**Kick-off: pneumatic gate valve for ultra-high vacuum, DN100 CF**

Our customers build vacuum tools in which one chamber is vented while the next, or its pump, stays evacuated. They need a straight-through gate valve, worked by plant air, to sit between the two. We plan on 300 a year.

**Fits into**
- Two ISO 3669 CF100 joints: 152 mm outside, 16 × M8 on 130.3 mm, 70 mm face to face, to suit gaps already in the lines.
- Nothing may stand in the 100 mm bore when the valve is open.
- At most 430 mm above the bore axis, 200 mm wide, and 110 mm deep above the flanges.
- One fitter lifts it into place: 12 kg at most.
- Plant air at 4 to 7 bar through 6 mm tube.

**Duty**
- Vacuum to 1 × 10⁻¹⁰ mbar. Helium leak below 2 × 10⁻⁹ mbar·l/s, through the body and across the shut gate.
- Shut, it holds vacuum on either side against 1.6 bar absolute on the other. Users equalise to within 20 mbar before opening.
- If the air fails while it is shut, it stays shut.
- The body is baked at 200 °C, open or shut, with the actuator fitted.
- It opens or shuts in under 2 s, at a speed the user can set.
- Particles matter: no rubbing at the seal, and no grease, paint or zinc in the vacuum.
- 40,000 cycles between services. Service must not disturb the body in the line.

**Signals**
- Separate "open" and "shut" contacts, 24 V and up to 0.1 A, on one plug, plus a position mark visible from the front.
- Some users add their own 4 mm round magnetic sensors to the actuator.

**Cost**
Factory cost below €1,500, tested and bagged. Processes and suppliers are open.

## Design

## What the brief fixes

Face to face is 70 mm. Each port takes 21.5 mm for its flange and the space behind the rim, so the case is 27 mm thick. Two 3 mm walls leave 21 mm for the whole mechanism.

A sealing ring just outside the bore runs on a 106.5 mm circle, 8,908 mm². At 1.6 bar that is 1,430 N on the gate, from either side. Squeezing the ring adds about 1.1 kN, estimated at 3.3 N/mm over 335 mm.

## Moving the gate 112 mm under a height limit

A cylinder pulling the gate directly needs more than 110 mm of stroke. The lever layout below stands 387 mm above the bore axis with a 25 mm stroke. A direct cylinder adds about 90 mm for its own travel and so passes 430 mm, before its longer bellows is counted.

So a short stroke is multiplied inside the vacuum. The stem pushes a pair of levers 19.8 mm from their pivot. The far end, at 89 mm, drives a carriage through a 50 mm lower link. The 25 mm stroke moves the carriage 115 mm.

If the gate jams in mid-travel at 7 bar, the piston gives 3,520 N, or 70 N·m at the levers. At the crank-pin hole the two 3 mm plates see 57.5 N·m on 416 mm³, about 140 MPa, under 304's yield of 205 MPa. The link pins are 17-4PH with a hard, slippery DLC coating, because grease is barred.

## Sealing without rubbing

A gate that slides on its seat scuffs the ring and sheds particles. Here the gate hangs in front of the carriage on four 10 mm toggle links. A spring keeps it drawn back, with 1.1 mm between ring and seat while it travels.

At the bottom a bronze foot stops the gate. The carriage goes on 3.2 mm, the toggles swing from 41° to 19° off square, and the gate moves 1.85 mm straight onto the seat. The 3.5 mm FKM ring is squeezed 21%. Its dovetail groove is 3.2 mm at the mouth, so the ring cannot fall out.

Four aluminium bronze wheels pass the reaction to the back wall. Shims of 0 to 2.4 mm between foot and gate set the squeeze for each welded case.

## Staying shut without air

A closing spring in the cylinder is the usual answer. Locking may take 3.1 bar on an 80 mm piston (estimate), or 1.56 kN. Opening air at 4 bar gives only 1.81 kN on the rod side. That leaves 250 N for the spring's own rise over 25 mm and for friction.

Instead, levers and lower link pass 3° beyond a straight line and rest on a stop pin, with the knee 1.7 mm past centre. The ring's reaction then holds the knee against the pin. Nothing similar holds the valve open; only air does.

## Choosing the cylinder

By estimate, locking takes 2.7 bar on an 80 mm piston at the worst pin friction, plus 0.4 bar for the cylinder's seals. A 63 mm piston needs 2.7 × (80/63)² = 4.4 bar before seal friction, more than the supply's minimum. A 100 mm bore with the same 6 mm sides is 112 mm square, over the depth limit. The 80 mm bore gives a 92 mm barrel.

Barrel, mounting plate and housing are aluminium, about 1.2 kg together. In stainless they weigh about 3.6 kg and take the valve past 12 kg. The piston carries a magnet ring, and three sides of the barrel have grooves for 4 mm sensors, 4.4 mm wide with 3 mm mouths.

## Motion through the vacuum wall

A sliding stem seal leaks and carries air in. An edge-welded 316L bellows, 33 mm outside, takes the 25 mm stroke; with 24 folds that is about 1 mm a fold. Room air is inside it and vacuum outside. A 14 mm bronze bush on the air side guides the stem.

A cross pin joins stem to piston rod, so tightening it puts no twist into the bellows.

## A case from flat plate

A case milled from solid turns about 6 kg of stainless into chips and still needs a wall welded on. At 300 a year and this cost aim, laser-cut walls and milled bars win. One edge bar serves left and right.

Taken as a strip clamped 128 mm apart, a 3 mm wall under one atmosphere sees 0.5 × 0.1 × 128²/3² = 91 MPa. A 2 mm wall sees 205 MPa, and 304L may yield at 170 MPa.

Seams between walls and bars are butted and welded right through, with open room behind them, so no gap traps gas. The port flanges are turned, and the seat is lapped after welding.

The top opens at a bonnet with 14 M8 studs. A flat copper gasket is bitten 0.2 mm deep by a ridge on each plate, and the plates close metal to metal.

## Keeping the bake out of the actuator

The speed controllers stand 80 °C. The housing therefore rests on four mica washers, with a hollow foot and a 1 mm gap above the bonnet. By estimate the break passes 0.25 W/K and the actuator sheds 0.72 W/K. At 200 °C in a 20 °C room that gives 20 + 180 × 0.25/0.97 = 66 °C.

## Other processes and bought parts

Links are laser cut and reamed; gate, wheels, pins, piston and cylinder covers are turned; housing and switch cover are milled. The barrel is sawn from an extruded section and bored. O-rings, clips, screws, two meter-out speed controllers, two snap switches and the four-pin socket are bought. A striker under the rod works the switches and carries the pointer.

## Order of assembly

1. Weld the bars to the front wall, then the seat flange from the open back; lap the seat. Add back wall, port flange and body flange, then mill the joint face.
2. Weld anchor and tube to the bonnet. Weld the bellows between stem and tube cap, weld the cap to the tube and press in the bush.
3. Build gate and carriage and hang them on the linkage.
4. Pick the gate shims, lay the gasket, lower the mechanism in and tighten the nuts.
5. Build the actuator on the bench, set it on shims and mica, let the stem centre it, fit the cross pin and tighten the foot.
6. Fit the switch cover, cycle the valve and leak test.

## Check against the brief

- **Ports and length:** met, CF100 and 70 mm.
- **Clear bore:** met as drawn, with the foot 2.6 mm above the bore at the nominal shim and 1.4 mm at the thickest. Pin play takes part of that: 0.02 mm at each of the five fits between rod and levers grows 5.4 times on its way to the gate, 5 × 0.02 × 5.4 = 0.54 mm. The two fits at the levers' pivot add 2 × 0.02 × 4.6 = 0.18 mm, the three on the lower link 3 × 0.02 × 1.9 = 0.11 mm and the four on each toggle 4 × 0.02 × 1.5 = 0.12 mm. That makes 0.95 mm and leaves about 0.4 mm. For this the bottom bar's rib stands 16.5 mm high and the foot's head is only 1.1 mm thick; with the rib 1 mm lower and the head as much thicker, the foot could hang 0.6 mm into the bore. An error in the stroke grows 5.4 times too, so 0.07 mm too little uses up the 0.4 mm. The stroke's tolerance must be set to suit before release, and valves with the thickest shims are gauged.
- **Envelope:** met; 387 mm above the axis (limit 430), 180 mm wide (200), 92 mm deep (110).
- **Mass:** about 10.7 kg by estimate, to be weighed.
- **Vacuum and leak rate:** to be tested on every valve.
- **1.6 bar either way, and opening at 20 mbar:** to be tested. From the seat side each wheel bears about 630 N, an estimated 590 MPa on the wall, which may mark it. The gate's shims can make that up only with the bonnet off, so the lost squeeze must be measured after loading, and harder strips set under smaller wheels if the gate then leaks.
- **Air, 4 to 7 bar:** 3.1 bar by estimate, to be tested. The speed controllers take 6 mm tube. A ring half as hard again, at the worst friction, would need 4.5 bar and miss. Ring hardness and pin coating are inspected for that reason.
- **Stays shut without air:** to be tested on each valve. An open valve may move if air fails.
- **Bake:** FKM stands 200 °C; the ring's set when baked shut and the actuator's 66 °C are to be tested.
- **Speed:** adjustable; under 2 s is to be tested.
- **No rubbing at the seal, no grease, paint or zinc in vacuum:** met; all there is stainless steel, copper, aluminium bronze, FKM or DLC, and the ring clears the seat by 1.1 mm in travel, and by about 0.6 mm if the carriage tilts in the wheels' 0.3 mm of play. The foot does slide 1.85 mm on the floor at each closing; its particles are to be counted.
- **40,000 cycles:** to be tested, bellows and pins first.
- **Service in the line:** the body stays put and the mechanism lifts out with the bonnet, but needs about 290 mm of free height. With the actuator left on, that reaches 387 + 290 = 677 mm above the axis, against 430 mm for the valve, so it stays open until the buyer says whether this space is free.
- **Signals and pointer:** met; one contact at each end of the stroke, rated 30 V and 0.1 A for the 24 V and 0.1 A asked, on one four-pin socket.
- **Users' sensors:** the grooves take a 4 mm sensor from the top, and their 3 mm mouths leave it (4 − 3)/2 = 0.5 mm of lip on each side to clamp against; a 4 mm mouth would leave none. This section may cost a die of its own. Whether the sensors clamp there and pick up the magnet ring is to be tested.
- **Cost:** not costed; quotes, with testing and bagging, must be added up against €1,500 before release. The plate-built case, the shared edge bar and standard bought parts serve it.

design.py (build123d, millimetres) builds the pieces and their assembly, and ends with product, the parts list, where each made piece names the folder of its shop programs. Its other words: bodies: what moves as one, the first standing still; joins: how the copies of a body hold; joints: a tree, each at 0 in the pose drawn; after: joints that move first; stops: copies that meet at the end of a range; loops: pins that close a linkage; couples: gears, screws, belts and cables; followers: pushed along until they touch; springs: their two ends; order: each copy with the way it comes from, and how far; show: about six seconds of the product at work; stands: false if it is held, hung or bolted down; mounted: what a wall, door or bench holds; in_place: wound, tied or threaded where it sits; yearly: how many are made in a year; spec: the ratings, loads, sizes and flows of such a product; harnesses: wires and cables with their ends, holds and runs, cut to length. Part 1 of 2:

FILE: design.py
"""Pneumatic UHV gate valve, DN100 CF, drawn shut with its seat toward -y."""
from math import acos, asin, atan2, cos, degrees, radians, sin, sqrt, tan

from build123d import *

# Case
CASE_W, CASE_H, BAR_DEPTH, PORT_Z, BORE = 140, 282, 27, 76, 100
WALL, WALL_W, ROOM, CASE_R, SEAM_BEVEL = 3, 128, 21, 2, 1  # wall thickness
ROOT_W, ROOT_DEPTH = 4.5, 2  # open room behind each seam, which is welded right through
FLOOR, RIB_L, RIB_W = 16.5, 116, 14  # the bottom bar's rib stops the gate
RAIL_X, RAIL_Y, RAMP_TOE, RAMP_TOP, RAIL_TAPER = 59, 0.8, 3.5, 21, 3.5  # rails and their lead-ins
# Ports: ISO 3669 CF100
CF_D, CF_T, CF_RIM, CF_NECK, CF_CIRCLE, CF_HOLES = 152, 21.5, 14, 122, 130.3, 16
CF_RECESS, CF_KNIFE, CF_TIP, CF_FLOOR, CF_FLANK = 120.6, 115.3, 0.65, 1.2, 20
CF_KNIFE_FOOT, CF_SINK = CF_KNIFE - 0.4, 8.8
SEAT_D, SEAT_PROUD, WELD_LIP, LIP_DEPTH = 113, 0.5, 1.5, 2  # a groove parts the seat from its weld lip
SEAT_SPIGOT, PORT_SPIGOT = (120, WALL), (BORE + 2 * WELD_LIP, WALL - 1)  # diameter and length
FACE_Y = ROOM / 2 + WALL + CF_T
# Bonnet joint, drawn up metal to metal
LID_W, LID_D, LID_T, LID_R, LID_SEAM = 180, 60, 12, 9, 0.4
BOLTS = [(24 * i, y) for y in (-22, 22) for i in range(-2, 3)] + [(x, y) for x in (-81, 81) for y in (-14, 14)]
DOWELS, DOWEL_D, DOWEL_DEPTH = [(-81, 0), (81, 0)], 5, 7
MOUTH_W, MOUTH_D, MOUTH_R = 134, ROOM + 0.4, 3.5
RIDGE_OUT, RIDGE_W, RIDGE_H, RECESS_OUT, RECESS_H, GASKET_T = 2.4, 1.2, 0.5, 6.2, 1.3, 2
BONNET_Z = CASE_H + LID_T
DECK_Z = BONNET_Z + LID_T
# Linkage
STEM_X, STROKE, PIVOT = -30, 25, Vector(-46, 273)
LEVER_L, LOWER_L, STEM_LINK_L, CRANK, STOP, OVER_CENTRE = 89, 50, 22, Vector(15.8, 12), Vector(-12, 5), 3
LINK_T, LEVER_T, LINK_R, ANCHOR_R, PIN_D, PIN_HEAD, SIDE_PLAY, PIN_PLAY, GRIP = 5, 3, 6.5, 8, 6, 1.5, 0.2, 0.04, 0.02
LEVER_HOLES = [(0, 0), (LEVER_L, 0), (LEVER_L + STOP.X, STOP.Y), (CRANK.X, CRANK.Y)]
LEVER_Y = LINK_T / 2 + SIDE_PLAY + LEVER_T
SPAN = sqrt(LEVER_L**2 + LOWER_L**2 + 2 * LEVER_L * LOWER_L * cos(radians(OVER_CENTRE)))
LEVER_A = -degrees(acos(-PIVOT.X / SPAN) + asin(LOWER_L * sin(radians(OVER_CENTRE)) / SPAN))
KNEE = PIVOT + Vector(LEVER_L, 0).rotate(Axis.Z, LEVER_A)
CRANK_PIN = PIVOT + CRANK.rotate(Axis.Z, LEVER_A)
STOP_PIN = KNEE + STOP.rotate(Axis.Z, LEVER_A)
STUD = KNEE + Vector(LOWER_L, 0).rotate(Axis.Z, LEVER_A + OVER_CENTRE)
STEM_LINK_A = degrees(acos((STEM_X - CRANK_PIN.X) / STEM_LINK_L))
STEM_PIN = CRANK_PIN + Vector(STEM_LINK_L, 0).rotate(Axis.Z, STEM_LINK_A)
# Gate and carriage, heights counted from the port's axis
GATE_D, GATE_T, SEAT_GAP, LIFT = 115, 9.8, 0.15, 1.85
SEAL_ID, SEAL_CORD, SEAL_MOUTH, SEAL_FLOOR, SEAL_DEPTH, SEAL_FLANK = 103, 3.5, 3.2, 6, 2.6, 60  # dovetail groove, 21% squeeze
SEAL_D, SEAL_VENT = SEAL_ID + SEAL_CORD, SEAL_FLOOR + 0.2
TOGGLE_L, TOGGLE_R, TOGGLE_X, TOGGLE_Z, AXLE_D, GATE_PIN_IN = 10, 3.5, 33, 25, 4, 3.6
NEST_W, NEST_L, NEST_DEPTH, NOTCH_X, NOTCH_DEPTH, HOLE_END_X, VENT_D = 6.2, 15, 7.4, 47, 6.2, 22, 2
GATE_NEST_UP, CARRIAGE_NEST_UP = 2, 1
CARRIAGE_W, CARRIAGE_T, CROSSBAR_W, CROSSBAR_H, CROSSBAR_STEP = 105, 8, 122, 13, 0.9
WHEEL_D, WHEEL_W, WHEEL_EDGE, WHEEL_WELL, ROLLER_W, AXLE_HEAD = 9.4, 11, 1, (6, 2), 6, 1
PEG_Z, PEG_D, PEG_DEPTH, SPRING_D, SPRING_WIRE, SPRING_L, SPRING_BORE = -31, 3, 5.8, 5.6, 1, 48, 6
GATE_Y = -ROOM / 2 + SEAT_PROUD + SEAT_GAP + GATE_T  # the gate's back
CARRIAGE_Y = GATE_Y + LIFT  # the carriage's front
AXLE_Y, GATE_PIN_Y = CARRIAGE_Y + CARRIAGE_T / 2, GATE_Y - GATE_PIN_IN
TOGGLE_SEATED, TOGGLE_SHUT, TOGGLE_OPEN = (degrees(acos((AXLE_Y - GATE_PIN_Y - lift) / TOGGLE_L)) for lift in (-SEAT_GAP, 0, LIFT))
AXLE_UP = TOGGLE_L * sin(radians(TOGGLE_SHUT))
OVERTRAVEL = TOGGLE_L * sin(radians(TOGGLE_OPEN)) - AXLE_UP
WHEEL_X, ROLLER_X, CLIP_X = CARRIAGE_W / 2 + 0.1, RAIL_X - WHEEL_D / 2 - 0.25, TOGGLE_X - NEST_W / 2 + 0.2
AXLE_X = WHEEL_X + WHEEL_W - WHEEL_WELL[1] + 0.1
CROSSBAR_Z, CARRIAGE_FOOT, SPRING_SEAT = STUD.Y - PORT_Z, -40, PEG_Z + PEG_D / 2 + SPRING_L
CORNERS = [(side, z) for z in (-TOGGLE_Z, TOGGLE_Z) for side in (1, -1)]
GATE_FLAT, GATE_FOOT_THREAD, GATE_FOOT_L, GATE_FOOT_HOLE, SOLE_D, SOLE_FLATS = 57.2, 4, 8, 11, 8, 6
GATE_SHIMS = 1.2  # 0 to 2.4, picked for each welded case: they set the squeeze by -0.5 to +0.3
SOLE_T = round(PORT_Z - FLOOR - GATE_FLAT - GATE_SHIMS, 1)
GATE_FOOT_RELIEF = (3.1, SOLE_T, SOLE_T + 1.5)
GATE_VENTS = [(side * (HOLE_END_X + 1.5), z) for side, z in CORNERS] + [(0, GATE_FOOT_HOLE - GATE_FLAT - 0.5)]
CLIPS = {4: (3.2, 7, 0.6), 6: (4, 9, 0.7)}  # DIN 6799 by shaft: groove, outside, thickness
# Studs as shaft, length in the carriage, place of the clip, head diameter
LINK_STUD = (PIN_D, CARRIAGE_T - CROSSBAR_STEP, LINK_T + 2 * SIDE_PLAY, 7.5)
ROLLER_STUD = (AXLE_D, CARRIAGE_T, ROLLER_W + SIDE_PLAY, 5.5)
STUD_PLACES = {LINK_STUD: [(0, CROSSBAR_Z)], ROLLER_STUD: [(-ROLLER_X, CROSSBAR_Z), (ROLLER_X, CROSSBAR_Z)]}
# Pins as shaft, length, place of the clip, head diameter and height
LINK_PIN = (PIN_D, 2 * LEVER_Y + 2.4, 2 * LEVER_Y + 0.1, 9, PIN_HEAD)
AXLE = (AXLE_D, AXLE_X - HOLE_END_X - 2, AXLE_X - CLIP_X - CLIPS[AXLE_D][2], 5.5, AXLE_HEAD)
GATE_PIN = (AXLE_D, NOTCH_X - HOLE_END_X - 2, NOTCH_X - CLIP_X - CLIPS[AXLE_D][2], 5, AXLE_HEAD)
# Feedthrough
STEM_D, FORK_D, FORK_SLOT, FORK_FLAT, STEM_HOLE, DISC_T = 12, 16, 8, 6.5, 20, 2
BELLOWS_OD, BELLOWS_ID, BELLOWS_L, BELLOWS_Z = 33, 17, 36, 304.5
TUBE_OD, TUBE_ID, TUBE_SUNK, WELL_DEPTH, CAP_T, CAP_RIM, CAP_REGISTER = 38, 35, 1, 4.2, 5, 2, 0.5
HUB_D, HUB_L, BUSH_OD, BUSH_L, BUSH_GRIP = 16, 10, 14, 14, 0.03
BREATHER = (0, (HUB_D + VENT_D) / 2 + 0.1)  # lets room air in and out of the bellows
CAP_Z = BELLOWS_Z + BELLOWS_L
TUBE_L = CAP_Z + CAP_T - CAP_RIM - DECK_Z + TUBE_SUNK
STRIKER_Z = CAP_Z + CAP_T + 3
# Heat break: the foot is hollow and stands on four mica washers
HEAT_GAP, FOOT_HOLLOW, SKIRT = 1, 2, 1
FOOT_SHIMS = 0.5  # 0 to 1, picked so that the piston lands on the rod cover as the dog meets its pin
HOUSING_Z = DECK_Z + HEAT_GAP
# Housing and switch cover; places count from the stem's axis at the housing's underside
HOUSING_H, COLUMN_D, FOOT_T, FOOT_X0, FOOT_X1, WEB_Y0, WEB_Y1 = 69, 52, 10, -33, 45, -17, -9
SLOT_W, SLOT_Z0, SLOT_Z1 = 9, 11, 55
FLUTE_X, FLUTE_Y, FLUTE_W, FLUTE_Z1 = 10, -20.5, 5.5, 62
TUBE_ROOM, ROD_ROOM, ARM_SLOT, ARM_SLOT_Z, LEG_SLOT, LEG_SLOT_Z, TOP_TAPPED = 40, 27, 11, 24, 24.2, 52, 15
TUBE_BORE = TUBE_OD + 3  # clears the cap's weld bead, and keeps the tube's heat off
SUNK_FEET, SUNK_DEPTH, OPEN_FEET = [(-26.5, y) for y in (-23.5, 23.5)], 4, [(38.5, y) for y in (-22.5, 22.5)]
TOP_SCREWS = [(at.position.X, at.position.Y) for at in PolarLocations(20, 4, 45)]
EARTH_A, EARTH_R, EARTH_Z, SIDE_SCREW_X, COVER_SCREW_Z, COVER_SCREW_SUNK = 220, 25.5, 27, 40, 52, 3.5
EARTH_OUT = Vector(1, 0).rotate(Axis.Z, EARTH_A)
COVER_X0, COVER_X1, COVER_H, COVER_BEVEL, COVER_WALL, COVER_ROOF = 20, 66, 68, (5, 10), 6, 4.5
NOSE_ROOM = (5, 22)  # depth and half width of the cover's relief for the column
PANEL_W, PANEL_Z0, PANEL_Z1, PANEL_STEP_Y, PANEL_DEPTH = 40, 5.5, 26, -4, 2.5
SOCKET_Y, SOCKET_Z, SOCKET_THREAD, TAB_L, TAB_T = -11.5, 14, 10, 26.5, 1
PANEL_X, FOOT_ROOM_X, FOOT_ROOM_Z, FRAME_DEPTH = COVER_X1 - PANEL_DEPTH, FOOT_X1 + 0.2, FOOT_T + 0.1, 0.8
STRIP_T, STRIP_W, STRIKER_HUB, STRIKER_HOLE = 2, 8, 26, STEM_D + 0.4
STRIKER_SCREWS, STRIKER_TAPPED = [(x, 0) for x in (-9.4, 9.4)], 7
LEG_X, POINTER_DROP, POINTER_TAIL, FINGER_DROP, FINGER_X = 23.5, 17, 4.5, 16, 36.2
SWITCH_X, SWITCH_L, SWITCH_W, SWITCH_H, SWITCH_PITCH, PLUNGER_X, PLUNGER_H, PRESS = 33, 12.8, 5.8, 6.5, 6.5, 2, 1.7, 0.7
SWITCH_PLATE_T, PLATE_SLOT_Z, PLATE_SET = 4, 7.5, 1  # each switch is set on its own plate
FINGER_Z = STRIKER_Z - FINGER_DROP - HOUSING_Z
SWITCH_Z = (FINGER_Z - PLUNGER_H + PRESS, FINGER_Z + STRIP_T + STROKE + PLUNGER_H - PRESS)
SWITCH_HOLES = [(side * SWITCH_PITCH / 2, -5) for side in (-1, 1)]
PLATE_X, PLATE_SCREWS_Z = SWITCH_X + SWITCH_L / 2, (SWITCH_Z[0] + PLATE_SLOT_Z, SWITCH_Z[1] - PLATE_SLOT_Z)
# Cylinder
BARREL_W, BARREL_R, BARREL_H, ADAPTER_T, BOSS_X, BOSS_FACE, BOSS_ROOT = 92, 8, 73, 12, 55, 33, 50
SENSOR_OFF, SENSOR_GROOVE, SENSOR_MOUTH, LEAD_NOTCH = 21.5, 4.4, 3, (5, 3, 4)  # the mouth's lips hold a 4 mm sensor
TIES, TIE_SUNK, ADAPTER_SUNK = [(x, y) for x in (-37, 37) for y in (-37, 37)], 4, 5.5
AIR_Z, AIR_THREAD, AIR_PITCH, AIR_DEPTH, AIR_DRILL = (13, 61), 9.728, 0.907, 9, (8.8, 10.5)  # ISO 7-1 Rp1/8
ORIFICE, ORIFICE_Z = 2.5, (11.5, 58)
CYLINDER_D, END_D, END_SEAT, END_LEAD, END_BOSS = 80, 82, 10, 0.7, 4
ENTRY_D, ENTRY_Z, ENTRY_A = 81.2, 13, 30  # the O-rings pass orifice and circlip groove unsqueezed, then enter by a cone
CIRCLIP_D, CIRCLIP_T, CIRCLIP_GROOVE, CIRCLIP_MARGIN = 85.5, 2.5, 2.7, 5.3  # DIN 472
END_CAP_T, END_CAP_RIM, END_CAP_BOSS = 6, 1, 2
ROD_D, ROD_BUSH_OD, ROD_BUSH_L, ROD_SEAL_W, ROD_TAPPED = 25, 29, 9, 3.3, 16
ROD_SPIGOT, ROD_SPIGOT_L, ROD_FLATS, ROD_FLATS_L = 12, 6, 22, 12
# A cross pin couples rod and stem, so that no torque reaches the bellows
ROD_SOCKET, COUPLING_UP, COUPLING_SEAT, COUPLING_SINK, STEM_END = 15, 6.5, 9.3, 8.5, 7
COUPLING_HEAD, COUPLING_SLOT, COUPLING_SHANK, COUPLING_THREAD, COUPLING_L = (8, 2.5), 1.2, 13.5, 5, 20
PISTON_T, PISTON_WEB, PISTON_SOCKET, PISTON_WELL, PISTON_GLAND = 18, 10, 6.2, 14, (16, 1.15)
ADAPTER_Z = HOUSING_Z + HOUSING_H
BARREL_Z = ADAPTER_Z + ADAPTER_T
CIRCLIP_UP = BARREL_H - CIRCLIP_MARGIN - CIRCLIP_GROOVE
END_CAP_Z = BARREL_Z + CIRCLIP_UP - END_CAP_T
PISTON_Z, ROD_Z = BARREL_Z + END_SEAT + END_BOSS, STRIKER_Z + STRIP_T
ROD_L, STEM_EYE = PISTON_Z - ROD_Z, ROD_Z + COUPLING_UP - STEM_PIN.Y
# Grooves as root diameter, from, to
PISTON_SEAL, PISTON_MAGNET, PISTON_BAND, END_SEAL = (74.2, 1.5, 6), (72, 7.5, 10.5), (76, 12, 16), (78.8, 1.4, 4.1)
CAP_SEAL = (76.8, 1.4, 4.1)

CUT, ON_FLOOR = Mode.SUBTRACT, (Align.CENTER, Align.CENTER, Align.MIN)


def disc(d, z0, z1, mode=Mode.ADD, at=((0, 0),)):
    with Locations(*[(x, y, z0) for x, y in at]):
        Cylinder(d / 2, z1 - z0, align=ON_FLOOR, mode=mode)


def block(x0, x1, y0, y1, z0, z1, mode=Mode.ADD):
    with Locations((x0, y0, z0)):
        Box(x1 - x0, y1 - y0, z1 - z0, align=Align.MIN, mode=mode)


def hole(d, at, along, depth):
    add(Solid.make_cylinder(d / 2, depth, Plane(at, z_dir=along)), mode=CUT)


def turned(*profile, mode=Mode.ADD):
    revolve(Face(Wire.make_polygon([(d / 2, 0, z) for d, z in profile])), Axis.Z, mode=mode)


def groove(d, z0, z1):
    turned((d, z0), (d + 10, z0), (d + 10, z1), (d, z1), mode=CUT)


def rims(part, d, *heights):
    return [e for e in part.edges().filter_by(GeomType.CIRCLE)
            if abs(2 * e.radius - d) < 1e-4 and any(abs(e.arc_center.Z - z) < 1e-4 for z in heights)]


def clip_groove(shaft, z):
    return CLIPS[shaft][0], z, z + CLIPS[shaft][2] + 0.1


def mouth(out=0):
    return RectangleRounded(MOUTH_W + 2 * out, MOUTH_D + 2 * out, MOUTH_R + out)


# ---- Body

def make_wall(neck):
    with BuildPart() as wall:
        block(-WALL_W / 2, WALL_W / 2, -PORT_Z, CASE_H - PORT_Z, 0, WALL)
        disc(neck + 0.2, 0, WALL, CUT)
    return wall.part


def root_grooves():
    with BuildSketch(Plane.XY.offset((CASE_W - WALL_W) / 2 - ROOT_DEPTH)) as grooves, GridLocations(0, ROOM - ROOT_W, 1, 2):
        Rectangle(CASE_H + 10, ROOT_W)
    return grooves.sketch.faces()


def make_edge_bar():
    """A channel whose lips butt on the walls. Its ends are alike, so that it serves left and right."""
    end, lip, rail = CASE_H / 2, (CASE_W - WALL_W) / 2, CASE_W / 2 - RAIL_X
    with BuildPart() as bar:
        block(-end, end, -BAR_DEPTH / 2, BAR_DEPTH / 2, 0, lip)
        fillet(bar.edges().filter_by(Axis.X).group_by(Axis.Z)[0], CASE_R)
        chamfer(bar.edges().filter_by(Axis.X).group_by(Axis.Z)[-1], SEAM_BEVEL)
        half = [(end, ROOT_W - ROOM / 2), (end, RAIL_Y - RAIL_TAPER), (end - RAMP_TOP, RAIL_Y)]
        with BuildSketch():
            Polygon(*half, *[(-x, y) for x, y in reversed(half)], align=None)
        extrude(amount=rail)
        extrude(root_grooves(), rail, mode=CUT)
        with BuildSketch(Plane.XZ):  # ramps that lead wheels and rollers in
            Polygon((end, lip - ROOT_DEPTH), (end, rail), (end - RAMP_TOP, rail), (end - RAMP_TOE, lip - ROOT_DEPTH), align=None)
            mirror(about=Plane.YZ)
        extrude(amount=ROOM / 2, both=True, mode=CUT)
    return bar.part


def make_bottom_bar():
    with BuildPart() as bar:
        Box(WALL_W + 2 * ROOT_DEPTH, ROOM, WALL, align=ON_FLOOR)
        Box(RIB_L, RIB_W, FLOOR, align=ON_FLOOR)
    return bar.part


def make_flange(spigot, length, proud=0):
    lip = -CF_T - length
    toe = CF_KNIFE + 2 * (CF_FLOOR - CF_TIP) / tan(radians(CF_FLANK))  # the flank meets the floor a cutter's width from the wall
    with BuildPart() as flange:
        disc(CF_D, -CF_RIM, 0)
        disc(CF_NECK, -CF_T, 0)
        disc(spigot, lip, 0)
        if proud:
            disc(spigot - 2 * WELD_LIP, lip, lip + LIP_DEPTH, CUT)
            disc(SEAT_D, lip - proud, 0)
        disc(BORE, lip - proud, 0, CUT)
        turned((0, 0), (CF_RECESS, 0), (CF_RECESS, -CF_FLOOR), (toe, -CF_FLOOR), (CF_KNIFE, -CF_TIP),
               (CF_KNIFE_FOOT, -CF_FLOOR), (0, -CF_FLOOR), mode=CUT)
        chamfer(rims(flange, CF_D, 0, -CF_RIM), 0.6)
        chamfer(rims(flange, BORE, lip - proud), 0.3)
        with PolarLocations(CF_CIRCLE / 2, CF_HOLES, 180 / CF_HOLES):
            CounterSinkHole(4, CF_SINK / 2, CF_RIM, 90)  # M8
    return flange.part


def ridge():
    """The ridge that bites the copper gasket, standing on z = 0."""
    with BuildPart() as bite:
        with BuildSketch():
            mouth(RIDGE_OUT + RIDGE_W / 2)
        extrude(amount=RIDGE_H, taper=45)
        with BuildSketch(Plane.XY.offset(RIDGE_H)):
            mouth(RIDGE_OUT - RIDGE_W / 2 + RIDGE_H)
        hollow = extrude(amount=-2 * RIDGE_H, mode=Mode.PRIVATE).moved(Pos(0, 0, RIDGE_H))
        add(hollow.solid().chamfer(RIDGE_H, None, hollow.edges().group_by(Axis.Z)[0]), mode=CUT)
    return bite.part


def joint_plate():
    """What body flange and bonnet share; the joint face is z = 0."""
    with BuildPart() as plate:
        with BuildSketch():
            RectangleRounded(LID_W, LID_D, LID_R)
        extrude(amount=-LID_T)
        chamfer(plate.edges().group_by(Axis.Z)[-1], LID_SEAM)
        with BuildSketch():
            mouth(RECESS_OUT)
        extrude(amount=-RECESS_H, mode=CUT)
        add(Pos(0, 0, -RECESS_H) * ridge())
    return plate.part


def make_body_flange():
    with BuildPart() as flange:
        add(joint_plate())
        with BuildSketch():
            mouth()
        extrude(amount=-LID_T, mode=CUT)
        disc(8.5, -LID_T, 0, CUT, BOLTS)
        disc(DOWEL_D, -LID_T, 0, CUT, DOWELS)
    return flange.part


def make_bonnet():
    with BuildPart() as bonnet:
        add(joint_plate())
        disc(8, -LID_T, 0, CUT, BOLTS)  # M8
        disc(5, -LID_T, 0, CUT, [(STEM_X + x, y) for x, y in SUNK_FEET + OPEN_FEET])  # M5
        disc(DOWEL_D + 0.2, -DOWEL_DEPTH, 0, CUT, DOWELS)
        for d, depth in ((STEM_HOLE, LID_T), (TUBE_ID, WELL_DEPTH), (TUBE_OD + 0.1, TUBE_SUNK)):
            hole(d, (STEM_X, 0, -LID_T), (0, 0, 1), depth)
    return bonnet.part


def make_gasket(bitten=True):
    with BuildPart() as gasket:
        for out, mode in ((RECESS_OUT - 0.15 + 0.04 * bitten, Mode.ADD), (0.3, CUT)):
            with BuildSketch():
                mouth(out)
            extrude(amount=GASKET_T / 2, both=True, mode=mode)
        for turn in (0, 180) if bitten else ():
            add(Rot(turn, 0, 0) * Pos(0, 0, -RECESS_H) * ridge(), mode=CUT)
    return gasket.part


# ---- Feedthrough

def make_ring(outside, inside, length):
    with BuildPart() as ring:
        disc(outside, 0, length)
        disc(inside, 0, length, CUT)
    return ring.part


def make_bush(seat, bore, length):
    with BuildPart() as bush:
        add(make_ring(seat + BUSH_GRIP, bore, length))
        chamfer(rims(bush, seat + BUSH_GRIP, 0, length) + rims(bush, bore, length), 0.3)
    return bush.part


def make_tube_cap():
    with BuildPart() as cap:
        disc(BELLOWS_OD, 0, CAP_T)  # weld lip for the bellows
        disc(TUBE_ID - 0.1, CAP_T - CAP_RIM - CAP_REGISTER, CAP_T)  # melts into the butt weld's root
        disc(TUBE_OD, CAP_T - CAP_RIM, CAP_T)
        disc(HUB_D, -HUB_L, 0)
        disc(STEM_D + 0.6, -HUB_L, CAP_T, CUT)
        disc(BUSH_OD, CAP_T - BUSH_L, CAP_T, CUT)
        disc(VENT_D, 0, CAP_T, CUT, [BREATHER])
    return cap.part


def make_stem():
    tip, disc_top = STEM_EYE + STEM_END, BELLOWS_Z - STEM_PIN.Y
    with BuildPart() as stem:
        disc(FORK_D, -LINK_R, disc_top)
        disc(BELLOWS_OD, disc_top - DISC_T, disc_top)
        disc(STEM_D - 0.08, disc_top, tip)
        chamfer(rims(stem, STEM_D - 0.08, tip), 1)
        block(-FORK_D, FORK_D, LEVER_T - LEVER_Y, LEVER_Y - LEVER_T, -LINK_R, FORK_SLOT, CUT)
        for y in (LEVER_Y, -LEVER_Y - FORK_D):
            block(-FORK_D, FORK_D, y, y + FORK_D, -LINK_R, FORK_FLAT, CUT)
        for z in (0, STEM_EYE):
            hole(PIN_D, (0, -STEM_D / 2, z), (0, 1, 0), STEM_D)
    return stem.part


# ---- Linkage

def make_anchor():
    root = BONNET_Z + RECESS_H - PIVOT.Y
    with BuildPart() as anchor:
        with BuildSketch():
            Circle(ANCHOR_R)
            Polygon((-ANCHOR_R, 0), (ANCHOR_R, 0), (3, root), (-13, root), align=None)
            Circle(PIN_D / 2, mode=CUT)
        extrude(amount=LINK_T)
    return anchor.part


def make_lever():
    with BuildPart() as lever:
        with BuildSketch():
            Polygon(*LEVER_HOLES, align=None)
            offset(amount=LINK_R)
        extrude(amount=LEVER_T)
        disc(PIN_D, 0, LEVER_T, CUT, LEVER_HOLES)
    return lever.part


def make_link(length, radius, pin):
    with BuildPart() as link:
        with BuildSketch():
            SlotCenterPoint((length / 2, 0), (length, 0), 2 * radius)
        extrude(amount=LINK_T)
        disc(pin, 0, LINK_T, CUT, [(0, 0), (length, 0)])
    return link.part


def make_lower_link():
    with BuildPart() as link:
        add(make_link(LOWER_L, LINK_R, PIN_D))
        with BuildSketch(), Locations(Rot(0, 0, degrees(atan2(STOP.Y, STOP.X)) - OVER_CENTRE)):
            Polygon((16, -2), (4, -2), (-4, -5), (-12, -15), (6, -15), (14, -7), align=None)  # dog
            with Locations((STOP.length, 0)):
                Circle(PIN_D / 2, mode=CUT)  # cradle for the stop pin
        extrude(amount=LINK_T)
    return link.part


def make_pin(shaft, length, clip_at, head_d=0, head_t=0):
    """A pin from z = 0 up, grooved for an E-clip, with its head below."""
    with BuildPart() as pin:
        disc(shaft - PIN_PLAY, 0, length)
        chamfer(rims(pin, shaft - PIN_PLAY, length), 0.3)
        groove(*clip_groove(shaft, clip_at))
        if head_d:
            disc(head_d, -head_t, 0)
    return pin.part


# ---- Carriage and gate

def make_stud(shaft, sunk, clip_at, head_d):
    """Pressed in from the carriage's back; head and E-clip keep it there when a bake eases the fit."""
    with BuildPart() as stud:
        add(make_pin(shaft, clip_at + 2.3, clip_at))
        disc(shaft + GRIP, -sunk, 0)
        disc(head_d, -sunk, AXLE_HEAD - sunk)
    return stud.part


def make_wheel():
    """The axle's head lies in its well, so that only bronze meets the edge bar."""
    with BuildPart() as wheel:
        add(make_ring(WHEEL_D, AXLE_D, WHEEL_W))
        chamfer(rims(wheel, WHEEL_D, WHEEL_W), WHEEL_EDGE)
        disc(WHEEL_WELL[0], WHEEL_W - WHEEL_WELL[1], WHEEL_W, CUT)
    return wheel.part


def make_roller():
    with BuildPart() as roller:
        add(make_ring(WHEEL_D, AXLE_D, ROLLER_W))
        chamfer(rims(roller, WHEEL_D, ROLLER_W), 0.3)
    return roller.part


def carriage_blank():
    with BuildSketch() as blank:
        with Locations((0, CARRIAGE_FOOT)):
            Rectangle(CARRIAGE_W, CROSSBAR_Z - CARRIAGE_FOOT, align=(Align.CENTER, Align.MIN))
        with Locations((0, CROSSBAR_Z)):
            Rectangle(CROSSBAR_W, CROSSBAR_H)
        fillet(blank.vertices(), 2)
        with Locations((-26, 48), (26, 48)):
            SlotOverall(36, 14, mode=CUT)  # pumping windows
    return blank.face()


def nests(up):
    """Room for the four toggles and their clips."""
    with BuildSketch() as rooms, Locations(*[(side * TOGGLE_X, z + up) for side, z in CORNERS]):
        RectangleRounded(NEST_W, NEST_L, 2.2)
    return rooms.faces()


def peg_slot():
    with BuildSketch() as slot, Locations((0, PEG_Z + (2 - OVERTRAVEL) / 2)):
        SlotCenterToCenter(OVERTRAVEL + 2.5, PEG_D + 0.6, rotation=90)
    return slot.face()


def link_relief():
    with BuildSketch() as relief, Locations((0, CROSSBAR_Z - LINK_R - 1)):
        RectangleRounded(70, CROSSBAR_H + 6, 5.5, align=(Align.CENTER, Align.MIN))
    return relief.face()


def make_carriage():
    with BuildPart() as carriage:
        extrude(carriage_blank(), CARRIAGE_T, dir=(0, 0, -1))
        extrude(link_relief(), CROSSBAR_STEP, dir=(0, 0, -1), mode=CUT)
        extrude([*nests(CARRIAGE_NEST_UP), peg_slot()], CARRIAGE_T, dir=(0, 0, -1), mode=CUT)
        hole(SPRING_BORE, (0, SPRING_SEAT, -CARRIAGE_T / 2), (0, -1, 0), SPRING_SEAT - CARRIAGE_FOOT)
        disc(VENT_D, -CARRIAGE_T / 2, 0, CUT, [(0, SPRING_SEAT - 3)])
        for (shaft, _, _, head_d), places in STUD_PLACES.items():
            disc(shaft, -CARRIAGE_T, 0, CUT, places)
            disc(head_d + 0.5, -CARRIAGE_T, AXLE_HEAD - CARRIAGE_T, CUT, places)
        for side, z in CORNERS:
            hole(AXLE_D, (side * HOLE_END_X, z + AXLE_UP, -CARRIAGE_T / 2), (side, 0, 0), CARRIAGE_W / 2)
            hole(VENT_D, (side * (HOLE_END_X + 1.5), z + AXLE_UP, 0), (0, 0, -1), CARRIAGE_T / 2)
    return carriage.part


def gate_notches():
    """Square starts for the gate's pin holes, and room for the wheels."""
    with BuildSketch() as notches, Locations(*[(side * (NOTCH_X + 8), z + 3) for side, z in CORNERS]):
        RectangleRounded(16, 15, 2.2)
    return notches.faces()


def seal_groove():
    """The dovetail's section, as diameters and heights."""
    floor, rise = GATE_T - SEAL_DEPTH, (SEAL_FLOOR - SEAL_MOUTH) / 2 * tan(radians(SEAL_FLANK))
    flank = [(SEAL_MOUTH, GATE_T), (SEAL_MOUTH, floor + rise), (SEAL_FLOOR, floor)]
    return [(SEAL_D + side * width, z) for side in (1, -1) for width, z in flank[::side]]


def make_gate():
    with BuildPart() as gate:
        disc(GATE_D, 0, GATE_T)
        chamfer(rims(gate, GATE_D, 0, GATE_T), 0.5)
        turned(*seal_groove(), mode=CUT)
        disc(SEAL_VENT, GATE_T - SEAL_DEPTH, GATE_T, CUT, [(SEAL_D / 2, 0)])  # lets the cutter in, and vents the groove
        extrude(nests(GATE_NEST_UP), NEST_DEPTH, dir=(0, 0, 1), mode=CUT)
        extrude(gate_notches(), NOTCH_DEPTH, dir=(0, 0, 1), mode=CUT)
        disc(PEG_D, 0, PEG_DEPTH, CUT, [(0, PEG_Z)])
        block(-SOLE_D, SOLE_D, -GATE_D, -GATE_FLAT, 0, GATE_T, CUT)
        hole(GATE_FOOT_THREAD, (0, -GATE_FLAT, GATE_PIN_IN), (0, 1, 0), GATE_FOOT_HOLE)  # M4
        disc(VENT_D, 0, GATE_PIN_IN, CUT, GATE_VENTS)
        for side, z in CORNERS:
            hole(AXLE_D, (side * HOLE_END_X, z, GATE_PIN_IN), (side, 0, 0), NOTCH_X - HOLE_END_X)
    return gate.part


def make_gate_foot():
    """Bronze screw on which the gate slides across the floor. Its shims set how far the toggles rise."""
    tip = SOLE_T + GATE_FOOT_L
    with BuildPart() as foot:
        disc(SOLE_D, 0, SOLE_T)
        block(-SOLE_D, SOLE_D, -SOLE_FLATS / 2, SOLE_FLATS / 2, 0, SOLE_T, Mode.INTERSECT)
        disc(GATE_FOOT_THREAD, 0, tip)  # M4
        chamfer(rims(foot, GATE_FOOT_THREAD, tip), 0.5)
        groove(*GATE_FOOT_RELIEF)
    return foot.part


# ---- Housing and signals

def column_outline():
    with BuildSketch() as outline:
        Circle(COLUMN_D / 2)
        with Locations((0, WEB_Y0)):
            Rectangle(FOOT_X1, WEB_Y1 - WEB_Y0, align=Align.MIN)  # web that carries the switches
        fillet([v for v in outline.vertices() if v.Y < -1 and v.X < COLUMN_D / 2], 7.5)
        with PolarLocations(EARTH_R, 1, EARTH_A):
            Rectangle(2, 20, align=(Align.MIN, Align.CENTER), mode=CUT)  # flat for the earth screw
    return outline.face()


def pointer_slot():
    with BuildSketch(Plane.XZ) as slot, Locations((0, (SLOT_Z0 + SLOT_Z1) / 2)):
        RectangleRounded(SLOT_W, SLOT_Z1 - SLOT_Z0, 2.3)
    return slot.sketch.face()


def flute():
    with BuildSketch(Plane.XZ.offset(-FLUTE_Y)) as outline, Locations((FLUTE_X, SLOT_Z0)):
        RectangleRounded(FLUTE_W, FLUTE_Z1 - SLOT_Z0, 2.3, align=Align.MIN)
    return outline.sketch.face()


def foot_hollow():
    with BuildSketch() as hollow, Locations(((FOOT_X0 + FOOT_X1) / 2, 0)):
        RectangleRounded(FOOT_X1 - FOOT_X0 - 2 * SKIRT, LID_D - 2 * SKIRT, 5.5)
    return hollow.face()


def leg_slot():
    with BuildSketch(Plane.XY.offset(LEG_SLOT_Z)) as slot:
        RectangleRounded(ARM_SLOT, LEG_SLOT, 2.3, align=(Align.CENTER, Align.MAX))
    return slot.sketch.face()


def make_housing():
    with BuildPart() as housing:
        block(FOOT_X0, FOOT_X1, -LID_D / 2, LID_D / 2, 0, FOOT_T)
        extrude(column_outline(), HOUSING_H, dir=(0, 0, 1))
        extrude(foot_hollow(), FOOT_HOLLOW, dir=(0, 0, 1), mode=CUT)
        disc(TUBE_BORE, 0, TUBE_ROOM, CUT)
        disc(ROD_ROOM, 0, HOUSING_H, CUT)
        extrude([pointer_slot(), flute()], COLUMN_D / 2, dir=(0, -1, 0), mode=CUT)
        block(0, FOOT_X1, -ARM_SLOT / 2, ARM_SLOT / 2, ARM_SLOT_Z, HOUSING_H, CUT)
        extrude(leg_slot(), HOUSING_H, mode=CUT)
        disc(5.5, 0, FOOT_T, CUT, SUNK_FEET + OPEN_FEET)
        disc(9, FOOT_T - SUNK_DEPTH, FOOT_T, CUT, SUNK_FEET)
        disc(5, HOUSING_H - TOP_TAPPED, HOUSING_H, CUT, TOP_SCREWS)  # M5
        hole(4, (SIDE_SCREW_X, WEB_Y0, COVER_SCREW_Z), (0, 1, 0), WEB_Y1 - WEB_Y0)  # M4
        for z in PLATE_SCREWS_Z:
            hole(3, (PLATE_X, WEB_Y0, z), (0, 1, 0), WEB_Y1 - WEB_Y0)  # M3
        hole(5, (0, 0, EARTH_Z), EARTH_OUT, EARTH_R)  # M5
    return housing.part


def cover_windows():
    """The shallow frame and the window over each foot screw, seen from the front."""
    with BuildSketch(Plane.XZ) as frame, Locations((FOOT_ROOM_X, FOOT_T - 3)):
        RectangleRounded(17, 23, 2.3, align=(Align.MAX, Align.MIN))
    with BuildSketch(Plane.XZ) as window, Locations((FOOT_ROOM_X, FOOT_T - 3)):
        RectangleRounded(14, 19, 3.3, align=(Align.MAX, Align.MIN))
    return frame.sketch.face(), window.sketch.face()


def cover_panels():
    """The two overlapping recesses of the socket's panel."""
    with BuildSketch(Plane.YZ.offset(PANEL_X)) as wide, Locations((-PANEL_W / 2, PANEL_Z0)):
        RectangleRounded(PANEL_W, PANEL_Z1 - PANEL_Z0, 2.3, align=Align.MIN)
    with BuildSketch(Plane.YZ.offset(PANEL_X)) as tall, Locations((PANEL_STEP_Y, -3)):
        RectangleRounded(PANEL_W / 2 - PANEL_STEP_Y, PANEL_Z0 + 9, 2.3, align=Align.MIN)
    return wide.sketch.face(), tall.sketch.face()


def cover_outline():
    with BuildSketch(Plane.XZ) as outline:
        Polygon((COVER_X0, 0), (COVER_X1, 0), (COVER_X1, COVER_H - COVER_BEVEL[1]),
                (COVER_X1 - COVER_BEVEL[0], COVER_H), (COVER_X0, COVER_H), align=None)
    return outline.sketch.face()


def wire_room():
    with BuildSketch(Plane.YZ.offset(COVER_X1 - COVER_WALL)) as room, Locations((0, COVER_H - COVER_ROOF)):
        RectangleRounded(-2 * WEB_Y0, COVER_H, 5.5, align=(Align.CENTER, Align.MAX))
    return room.sketch.face()


def head_room():
    with BuildSketch(Plane.YZ.offset(FOOT_ROOM_X)) as room:  # lets the cover slide over the foot screws
        RectangleRounded(LID_D - 4, FOOT_T + 10, 3.3, align=(Align.CENTER, Align.MIN))
    return room.sketch.face()


def make_switch_cover():
    frame, window = cover_windows()
    with BuildPart() as cover:
        extrude(cover_outline(), LID_D / 2, both=True)
        block(COVER_X0, FOOT_ROOM_X, -LID_D / 2, LID_D / 2, 0, FOOT_ROOM_Z, CUT)
        block(COVER_X0, COVER_X0 + NOSE_ROOM[0], -NOSE_ROOM[1], NOSE_ROOM[1], 0, COVER_H, CUT)
        block(COVER_X0, FOOT_ROOM_X, WEB_Y0, -WEB_Y0, 0, COVER_H, CUT)
        extrude([wire_room(), head_room()], COVER_X1, dir=(-1, 0, 0), mode=CUT)
        extrude(window, LID_D / 2, both=True, mode=CUT)
        for side in (-1, 1):
            extrude(Pos(0, side * LID_D / 2) * frame, FRAME_DEPTH, both=True, mode=CUT)
        extrude(list(cover_panels()), PANEL_DEPTH, dir=(1, 0, 0), mode=CUT)
        hole(SOCKET_THREAD, (PANEL_X, SOCKET_Y, SOCKET_Z), (-1, 0, 0), COVER_WALL)  # M10 x 0.75
        hole(3, (PANEL_X, SOCKET_Y + TAB_L, SOCKET_Z), (-1, 0, 0), COVER_WALL)  # M3
        hole(4.5, (SIDE_SCREW_X, -LID_D / 2, COVER_SCREW_Z), (0, 1, 0), LID_D / 2)
        hole(9, (SIDE_SCREW_X, -LID_D / 2, COVER_SCREW_Z), (0, 1, 0), COVER_SCREW_SUNK)
    return cover.part


def make_socket_tab():
    """Bonds the socket's shell to the cover."""
    big, small = 7.5, 3
    lean = Vector(0, 1).rotate(Axis.Z, -degrees(asin((big - small) / TAB_L)))
    with BuildPart() as tab:
        with BuildSketch():
            Circle(big)
            with Locations((TAB_L, 0)):
                Circle(small)
            Polygon(*[(x + r * lean.X, side * r * lean.Y) for x, r, side in ((0, big, -1), (TAB_L, small, -1), (TAB_L, small, 1), (0, big, 1))], align=None)
        extrude(amount=TAB_T)
        disc(SOCKET_THREAD + 0.3, 0, TAB_T, CUT)
        disc(3.4, 0, TAB_T, CUT, [(TAB_L, 0)])
    return tab.part


def make_striker():
    """Screwed under the rod: one leg carries the pointer, the other the finger that works the switches."""
    mid, leg = STRIP_T / 2, LEG_X - STRIP_T / 2
    pointer = [(0, mid), (-leg, mid), (-leg, -POINTER_DROP - POINTER_TAIL)]
    finger = [(0, mid), (leg, mid), (leg, mid - FINGER_DROP), (FINGER_X, mid - FINGER_DROP)]
    with BuildPart() as striker:
        for plane, points in ((Plane.YZ, pointer), (Plane.XZ, finger)):
            with BuildLine(plane) as path:
                FilletPolyline(*points, radius=1.5 * STRIP_T)
            with BuildSketch(Plane((0, 0, mid), x_dir=(0, 0, 1), z_dir=plane.x_dir)):
                Rectangle(STRIP_T, STRIP_W)
            sweep(path=path.wire())
        disc(STRIKER_HUB, 0, STRIP_T)
        disc(STRIKER_HOLE, 0, STRIP_T, CUT)
        disc(3.4, 0, STRIP_T, CUT, STRIKER_SCREWS)
        hole(4, (0, 0, -POINTER_DROP), (0, -1, 0), LEG_X)  # M4
    return striker.part


def switch_plate_blank():
    """The switch's top face lies at y = 0."""
    with BuildSketch() as blank:
        with Locations((0, -8)):
            RectangleRounded(SWITCH_L, 21, 2, align=(Align.CENTER, Align.MIN))
        with Locations((0, PLATE_SLOT_Z)):
            SlotCenterToCenter(2 * PLATE_SET, 3.4, rotation=90, mode=CUT)
    return blank.face()


def make_switch_plate():
    with BuildPart() as plate:
        extrude(switch_plate_blank(), SWITCH_PLATE_T, dir=(0, 0, 1))
        disc(2, 0, SWITCH_PLATE_T, CUT, SWITCH_HOLES)  # M2
    return plate.part


# ---- Cylinder

def cylinder_outline():
    with BuildSketch() as outline:
        RectangleRounded(BARREL_W, BARREL_W, BARREL_R)
        Polygon((BARREL_W / 2, -BOSS_ROOT / 2), (BOSS_X, -BOSS_FACE / 2), (BOSS_X, BOSS_FACE / 2), (BARREL_W / 2, BOSS_ROOT / 2), align=None)
        fillet([v for v in outline.vertices() if abs(abs(v.Y) - BOSS_ROOT / 2) < 0.01], 5.5)
        fillet(outline.vertices().group_by(Axis.X)[-1], 2)
    return outline.face()


def barrel_section(bore):
    with BuildSketch() as section:
        add(cylinder_outline())
        Circle(bore / 2, mode=CUT)
        with PolarLocations(BARREL_W / 2, 3, 90, 270):
            with Locations((-3.5, -SENSOR_OFF), (-3.5, SENSOR_OFF)):  # sensor grooves
                Circle(SENSOR_GROOVE / 2, mode=CUT)
                Rectangle(4, SENSOR_MOUTH, align=(Align.MIN, Align.CENTER), mode=CUT)
            with GridLocations(0, 8, 1, 3):
                Circle(0.7, mode=CUT)
    return section.face()


def make_barrel():
    cone, cap_seat = (ENTRY_D - CYLINDER_D) / 2 / tan(radians(ENTRY_A)), CIRCLIP_UP - END_CAP_RIM
    with BuildPart() as barrel:
        extrude(barrel_section(CYLINDER_D), BARREL_H, dir=(0, 0, 1))
        turned((0, 0), (END_D, 0), (END_D, END_SEAT), (ENTRY_D, END_SEAT), (ENTRY_D, ENTRY_Z), (CYLINDER_D, ENTRY_Z + cone),
               (CYLINDER_D, cap_seat - cone), (ENTRY_D, cap_seat), (END_D, cap_seat), (END_D, BARREL_H), (0, BARREL_H), mode=CUT)
        disc(CIRCLIP_D, CIRCLIP_UP, CIRCLIP_UP + CIRCLIP_GROOVE, CUT)
        chamfer(rims(barrel, END_D, 0, BARREL_H), END_LEAD)
        disc(6.6, 0, BARREL_H, CUT, TIES)
        disc(11, BARREL_H - TIE_SUNK, BARREL_H, CUT, TIES)
        for port, orifice in zip(AIR_Z, ORIFICE_Z):
            for d, depth in ((AIR_THREAD, AIR_DEPTH), AIR_DRILL):
                hole(d, (BOSS_X, 0, port), (-1, 0, 0), depth)
            hole(ORIFICE, (BOSS_X, 0, orifice), (-1, 0, 0), BOSS_X)
    return barrel.part


def lead_notches():
    """Ways out for sensor leads, under the barrel's front grooves."""
    with BuildSketch(Plane.XY.offset(ADAPTER_T - LEAD_NOTCH[1])) as notches, Locations(*[(x, -BARREL_W / 2) for x in (-SENSOR_OFF, SENSOR_OFF)]):
        SlotOverall(2 * LEAD_NOTCH[0], LEAD_NOTCH[2], rotation=90)
    return notches.sketch.faces()


def make_adapter():
    with BuildPart() as adapter:
        extrude(cylinder_outline(), ADAPTER_T, dir=(0, 0, 1))
        extrude(lead_notches(), ADAPTER_T, mode=CUT)
        disc(ROD_D + 1, 0, ADAPTER_T, CUT)
        disc(6, 0, ADAPTER_T, CUT, TIES)  # M6
        disc(5.5, 0, ADAPTER_T, CUT, TOP_SCREWS)
        disc(9.5, ADAPTER_T - ADAPTER_SUNK, ADAPTER_T, CUT, TOP_SCREWS)
    return adapter.part


def make_rod_cover():
    with BuildPart() as cover:
        disc(END_D - 0.1, 0, END_SEAT)
        disc(40, 0, END_SEAT + END_BOSS)  # stops the piston
        groove(*END_SEAL)
        disc(ROD_BUSH_OD, 0, ROD_BUSH_L + ROD_SEAL_W, CUT)
        disc(ROD_D + 0.3, 0, END_SEAT + END_BOSS, CUT)
    return cover.part


def make_end_cap():
    with BuildPart() as cap:
        disc(CYLINDER_D - 0.1, 0, END_CAP_T)
        disc(END_D - 0.1, END_CAP_T - END_CAP_RIM, END_CAP_T)
        disc(60, -END_CAP_BOSS, 0)  # stops the piston
        groove(*CAP_SEAL)
    return cap.part


def make_rod():
    top = ROD_L + ROD_SPIGOT_L
    with BuildPart() as rod:
        disc(ROD_D - 0.08, 0, ROD_L)
        chamfer(rims(rod, ROD_D - 0.08, ROD_L), 1)
        disc(ROD_SPIGOT - 0.05, ROD_L, top)
        for y in (ROD_FLATS / 2, -ROD_FLATS / 2 - 2):
            block(-ROD_D, ROD_D, y, y + 2, 0, ROD_FLATS_L, CUT)
        disc(6, top - ROD_TAPPED, top, CUT)  # M6
        disc(STEM_D, 0, ROD_SOCKET, CUT)
        disc(3, 0, STRIKER_TAPPED, CUT, STRIKER_SCREWS)  # M3
        hole(COUPLING_THREAD, (0, 0, COUPLING_UP), (0, 1, 0), ROD_D)  # M5
        hole(PIN_D, (0, 0, COUPLING_UP), (0, -1, 0), ROD_D)
        hole(COUPLING_SINK, (0, -COUPLING_SEAT, COUPLING_UP), (0, -1, 0), ROD_D)
    return rod.part


def make_coupling_pin():
    head_d, head_t = COUPLING_HEAD
    with BuildPart() as pin:
        disc(head_d, -head_t, 0)
        disc(PIN_D - PIN_PLAY, 0, COUPLING_SHANK)
        disc(COUPLING_THREAD, 0, COUPLING_L)  # M5
        chamfer(rims(pin, COUPLING_THREAD, COUPLING_L), 0.6)
        block(-head_d, head_d, -COUPLING_SLOT / 2, COUPLING_SLOT / 2, -head_t, COUPLING_SLOT - head_t, CUT)
    return pin.part


def make_piston():
    with BuildPart() as piston:
        disc(CYLINDER_D - 0.5, 0, PISTON_T)
        for place in (PISTON_SEAL, PISTON_MAGNET, PISTON_BAND):
            groove(*place)
        disc(6.6, 0, PISTON_T, CUT)
        disc(ROD_SPIGOT, 0, PISTON_SOCKET, CUT)
        disc(PISTON_WELL, PISTON_WEB, PISTON_T, CUT)
        disc(PISTON_GLAND[0], 0, PISTON_GLAND[1], CUT)
    return piston.part


# ---- Bought parts

def hexagon(flats, z0, z1, mode=Mode.ADD):
    with BuildSketch(Plane.XY.offset(z0)) as outline:
        RegularPolygon(flats / 2, 6, major_radius=False)
    extrude(outline.sketch, z1 - z0, mode=mode)


def make_cap_screw(d, length):
    head, key = {2: (3.8, 1.5), 3: (5.5, 2.5), 4: (7, 3), 5: (8.5, 4), 6: (10, 5)}[d]  # ISO 4762
    with BuildPart() as screw:
        disc(d, -length, 0)
        disc(head, 0, d)
        chamfer(rims(screw, head, d) + rims(screw, d, -length), d / 12)
        hexagon(key, 0.45 * d, d, CUT)
    return screw.part


def make_button_screw(d, length):
    head, height, key = 1.9 * d, 0.55 * d, {3: 2, 4: 2.5, 5: 3}[d]  # ISO 7380
    with BuildPart() as screw:
        disc(d, -length, 0)
        disc(head, 0, height)
        fillet(rims(screw, head, height), 0.85 * height)
        hexagon(key, 0.2 * d, height, CUT)
    return screw.part


def make_bonnet_nut():
    with BuildPart() as nut:  # ISO 4032 M8
        hexagon(13, 0, 6.8)
        turned((8, 0), (12.8, 0), (16, 1), (16, 5.8), (12.8, 6.8), (8, 6.8), mode=Mode.INTERSECT)
    return nut.part


def make_dowel(d, z0, z1):
    with BuildPart() as dowel:
        disc(d, z0, z1)
        chamfer(rims(dowel, d, z0, z1), 0.5)
    return dowel.part


def make_e_clip(shaft):
    root, outside, thick = CLIPS[shaft]
    with BuildPart() as clip:
        add(make_ring(outside, root, thick))
        block(0, outside, -0.42 * root, 0.42 * root, 0, thick, CUT)
    return clip.part


def make_circlip():
    with BuildPart() as clip:
        add(make_ring(CIRCLIP_D, END_D - 10, CIRCLIP_T))
        block(-END_D, 0, -7, 7, 0, CIRCLIP_T, CUT)
        disc(2.5, 0, CIRCLIP_T, CUT, [(-37, -10), (-37, 10)])
    return clip.part


def make_o_ring(bore, cord):
    with BuildPart() as ring:
        Torus((bore + cord) / 2, cord / 2)
    return ring.part


def make_throttle():
    """The speed controller's threaded stud, lock nut and needle knob."""
    with BuildPart() as stud:
        disc(AIR_THREAD, -6, 0)
        disc(10.5, 0, 12)
        hexagon(11, 12, 15.5)
        disc(7, 15.5, 21)
        hexagon(9.5, 17.5, 19.5)
        disc(8.4, 21, 27)
        chamfer(rims(stud, 8.4, 27), 0.7)
        with PolarLocations(4.3, 14):
            disc(0.9, 21, 27, CUT)
        disc(4, 26, 27, CUT)
        disc(4, -6, 9.5, CUT)
        hole(3, (0, 0, 5.5), (1, 0, 0), 6)
    return stud.part


def make_throttle_elbow():
    """The speed controller's banjo; its push-in outlet for 6 mm tube lies beside the needle."""
    outlet = [(12.5, 0)]
    with BuildPart() as elbow:
        disc(13, 0, 12)
        disc(13.8, 0.5, 2.5)
        with Locations(Plane((0, 0, 5.5), z_dir=(1, 0, 0))):
            disc(7, 0, 11)
        disc(10.5, 1, 9.5, at=outlet)
        disc(8.5, 9.5, 10.3, at=outlet)
        with BuildSketch(Plane.XY.offset(10.3)), Locations(*outlet):
            SlotOverall(11.4, 9.5)  # release button
        extrude(amount=1.2)
        disc(6, 2.5, 12, CUT, outlet)
        hole(3, (0, 0, 5.5), (1, 0, 0), 12)
        disc(10.5, 0, 12, CUT)
    return elbow.part


def make_socket():
    with BuildPart() as socket:
        disc(SOCKET_THREAD, -6, 0)
        hexagon(12, 0, 3)
        disc(11.6, 0, 3.5)
        disc(10, 2, 3.5, CUT)
        disc(7.5, -3, 3.5, CUT)
        with PolarLocations(2, 4, 45):
            disc(1, -3, 1.5)
    return socket.part


def make_switch():
    """Ultra-miniature snap switch; its top face is z = 0."""
    with BuildPart() as switch:
        block(0, SWITCH_L, -SWITCH_W / 2, SWITCH_W / 2, -SWITCH_H, 0)
        disc(2.1, -3, 0, CUT, [(PLUNGER_X, 0)])
        for x, z in SWITCH_HOLES:
            hole(2.1, (SWITCH_L / 2 + x, -SWITCH_W / 2, z), (0, 1, 0), SWITCH_W)
    return switch.part


def make_plunger():
    with BuildPart() as plunger:
        disc(2, -2, PLUNGER_H)
    return plunger.part


# ---- Places

def facing(x, y, z, turn=0):
    """The piece's z points to the front, its y up."""
    return Pos(x, y, z) * Rot(90, 0, 0) * Rot(0, 0, turn)


def sideways(side, x, y, z, turn=0):
    """On the right (1) or left (-1), x from the middle; the piece's z points to the middle, its x to the front."""
    return Plane((side * x, y, z), x_dir=(0, -1, 0), z_dir=(-side, 0, 0)).location * Rot(0, 0, turn)


def on_stem(z, x=0, y=0):
    return Pos(STEM_X + x, y, z)

def middle(place):
    return (place[1] + place[2]) / 2


DECK, TO_RIGHT, TO_BACK, OVER = on_stem(HOUSING_Z), Rot(0, 90, 0), Rot(-90, 0, 0), Rot(180, 0, 0)
LINK_PINS = [PIVOT, CRANK_PIN, KNEE, STOP_PIN, STEM_PIN]
SWITCH_Y = WEB_Y1 + SWITCH_PLATE_T + SWITCH_W / 2
SWITCH_PLATES = [DECK * facing(PLATE_X, WEB_Y1 + SWITCH_PLATE_T, z, turn) for z, turn in zip(SWITCH_Z, (0, 180))]
SPRING_Z = PORT_Z + SPRING_SEAT - SPRING_L
EARTH = DECK * Rot(0, 0, EARTH_A) * Pos(EARTH_R, 0, EARTH_Z) * TO_RIGHT

if __name__ == "__main__":
    edge_bar, lever, wheel, toggle = make_edge_bar(), make_lever(), make_wheel(), make_link(TOGGLE_L, TOGGLE_R, AXLE_D)
    link_pin, axle, gate_pin, roller_pin = make_pin(*LINK_PIN), make_pin(*AXLE), make_pin(*GATE_PIN), make_stud(*ROLLER_STUD)
    link_clip, axle_clip, nut, switch, plunger = make_e_clip(PIN_D), make_e_clip(AXLE_D), make_bonnet_nut(), make_switch(), make_plunger()
    assembly = Compound(children=[
        facing(0, -ROOM / 2, PORT_Z) * make_wall(SEAT_SPIGOT[0]),  # Front wall-1
        facing(0, ROOM / 2 + WALL, PORT_Z) * make_wall(PORT_SPIGOT[0]),  # Back wall-1
        *[Pos(side * CASE_W / 2, 0, CASE_H / 2) * Rot(0, -90 * side, 0) * edge_bar for side in (1, -1)],  # Edge bar
        Pos(0, 0, 0) * make_bottom_bar(),  # Bottom bar-1
        facing(0, -FACE_Y, PORT_Z) * make_flange(*SEAT_SPIGOT, SEAT_PROUD),  # Seat flange-1
        Pos(0, FACE_Y, PORT_Z) * TO_BACK * make_flange(*PORT_SPIGOT),  # Port flange-1
        Pos(0, 0, CASE_H + LID_T) * make_body_flange(),  # Body flange-1
        *[Pos(x, y, CASE_H + 1) * make_dowel(DOWEL_D, 0, 16) for x, y in DOWELS],  # Dowel
        Pos(0, 0, BONNET_Z) * make_gasket(),  # Bonnet gasket-1
        Pos(0, 0, BONNET_Z) * OVER * make_bonnet(),  # Bonnet-1
        *[Pos(x, y, CASE_H - 2) * make_ring(12.7, 8.1, 2) for x, y in BOLTS],  # Lock washer
        *[Pos(x, y, CASE_H - 2) * OVER * nut for x, y in BOLTS],  # Bonnet nut
        *[Pos(x, y, DECK_Z - 1.5) * make_dowel(8, -33, 0) for x, y in BOLTS],  # Bonnet stud
        facing(PIVOT.X, LINK_T / 2, PIVOT.Y) * make_anchor(),  # Anchor-1
        on_stem(DECK_Z - TUBE_SUNK) * make_ring(TUBE_OD, TUBE_ID, TUBE_L),  # Bellows tube-1
        on_stem(CAP_Z) * make_tube_cap(),  # Tube cap-1
        on_stem(CAP_Z + CAP_T - BUSH_L) * make_bush(BUSH_OD, STEM_D, BUSH_L),  # Stem bush-1
        on_stem(BELLOWS_Z) * make_ring(BELLOWS_OD, BELLOWS_ID, BELLOWS_L),  # Bellows-1
        on_stem(STEM_PIN.Y) * make_stem(),  # Stem-1
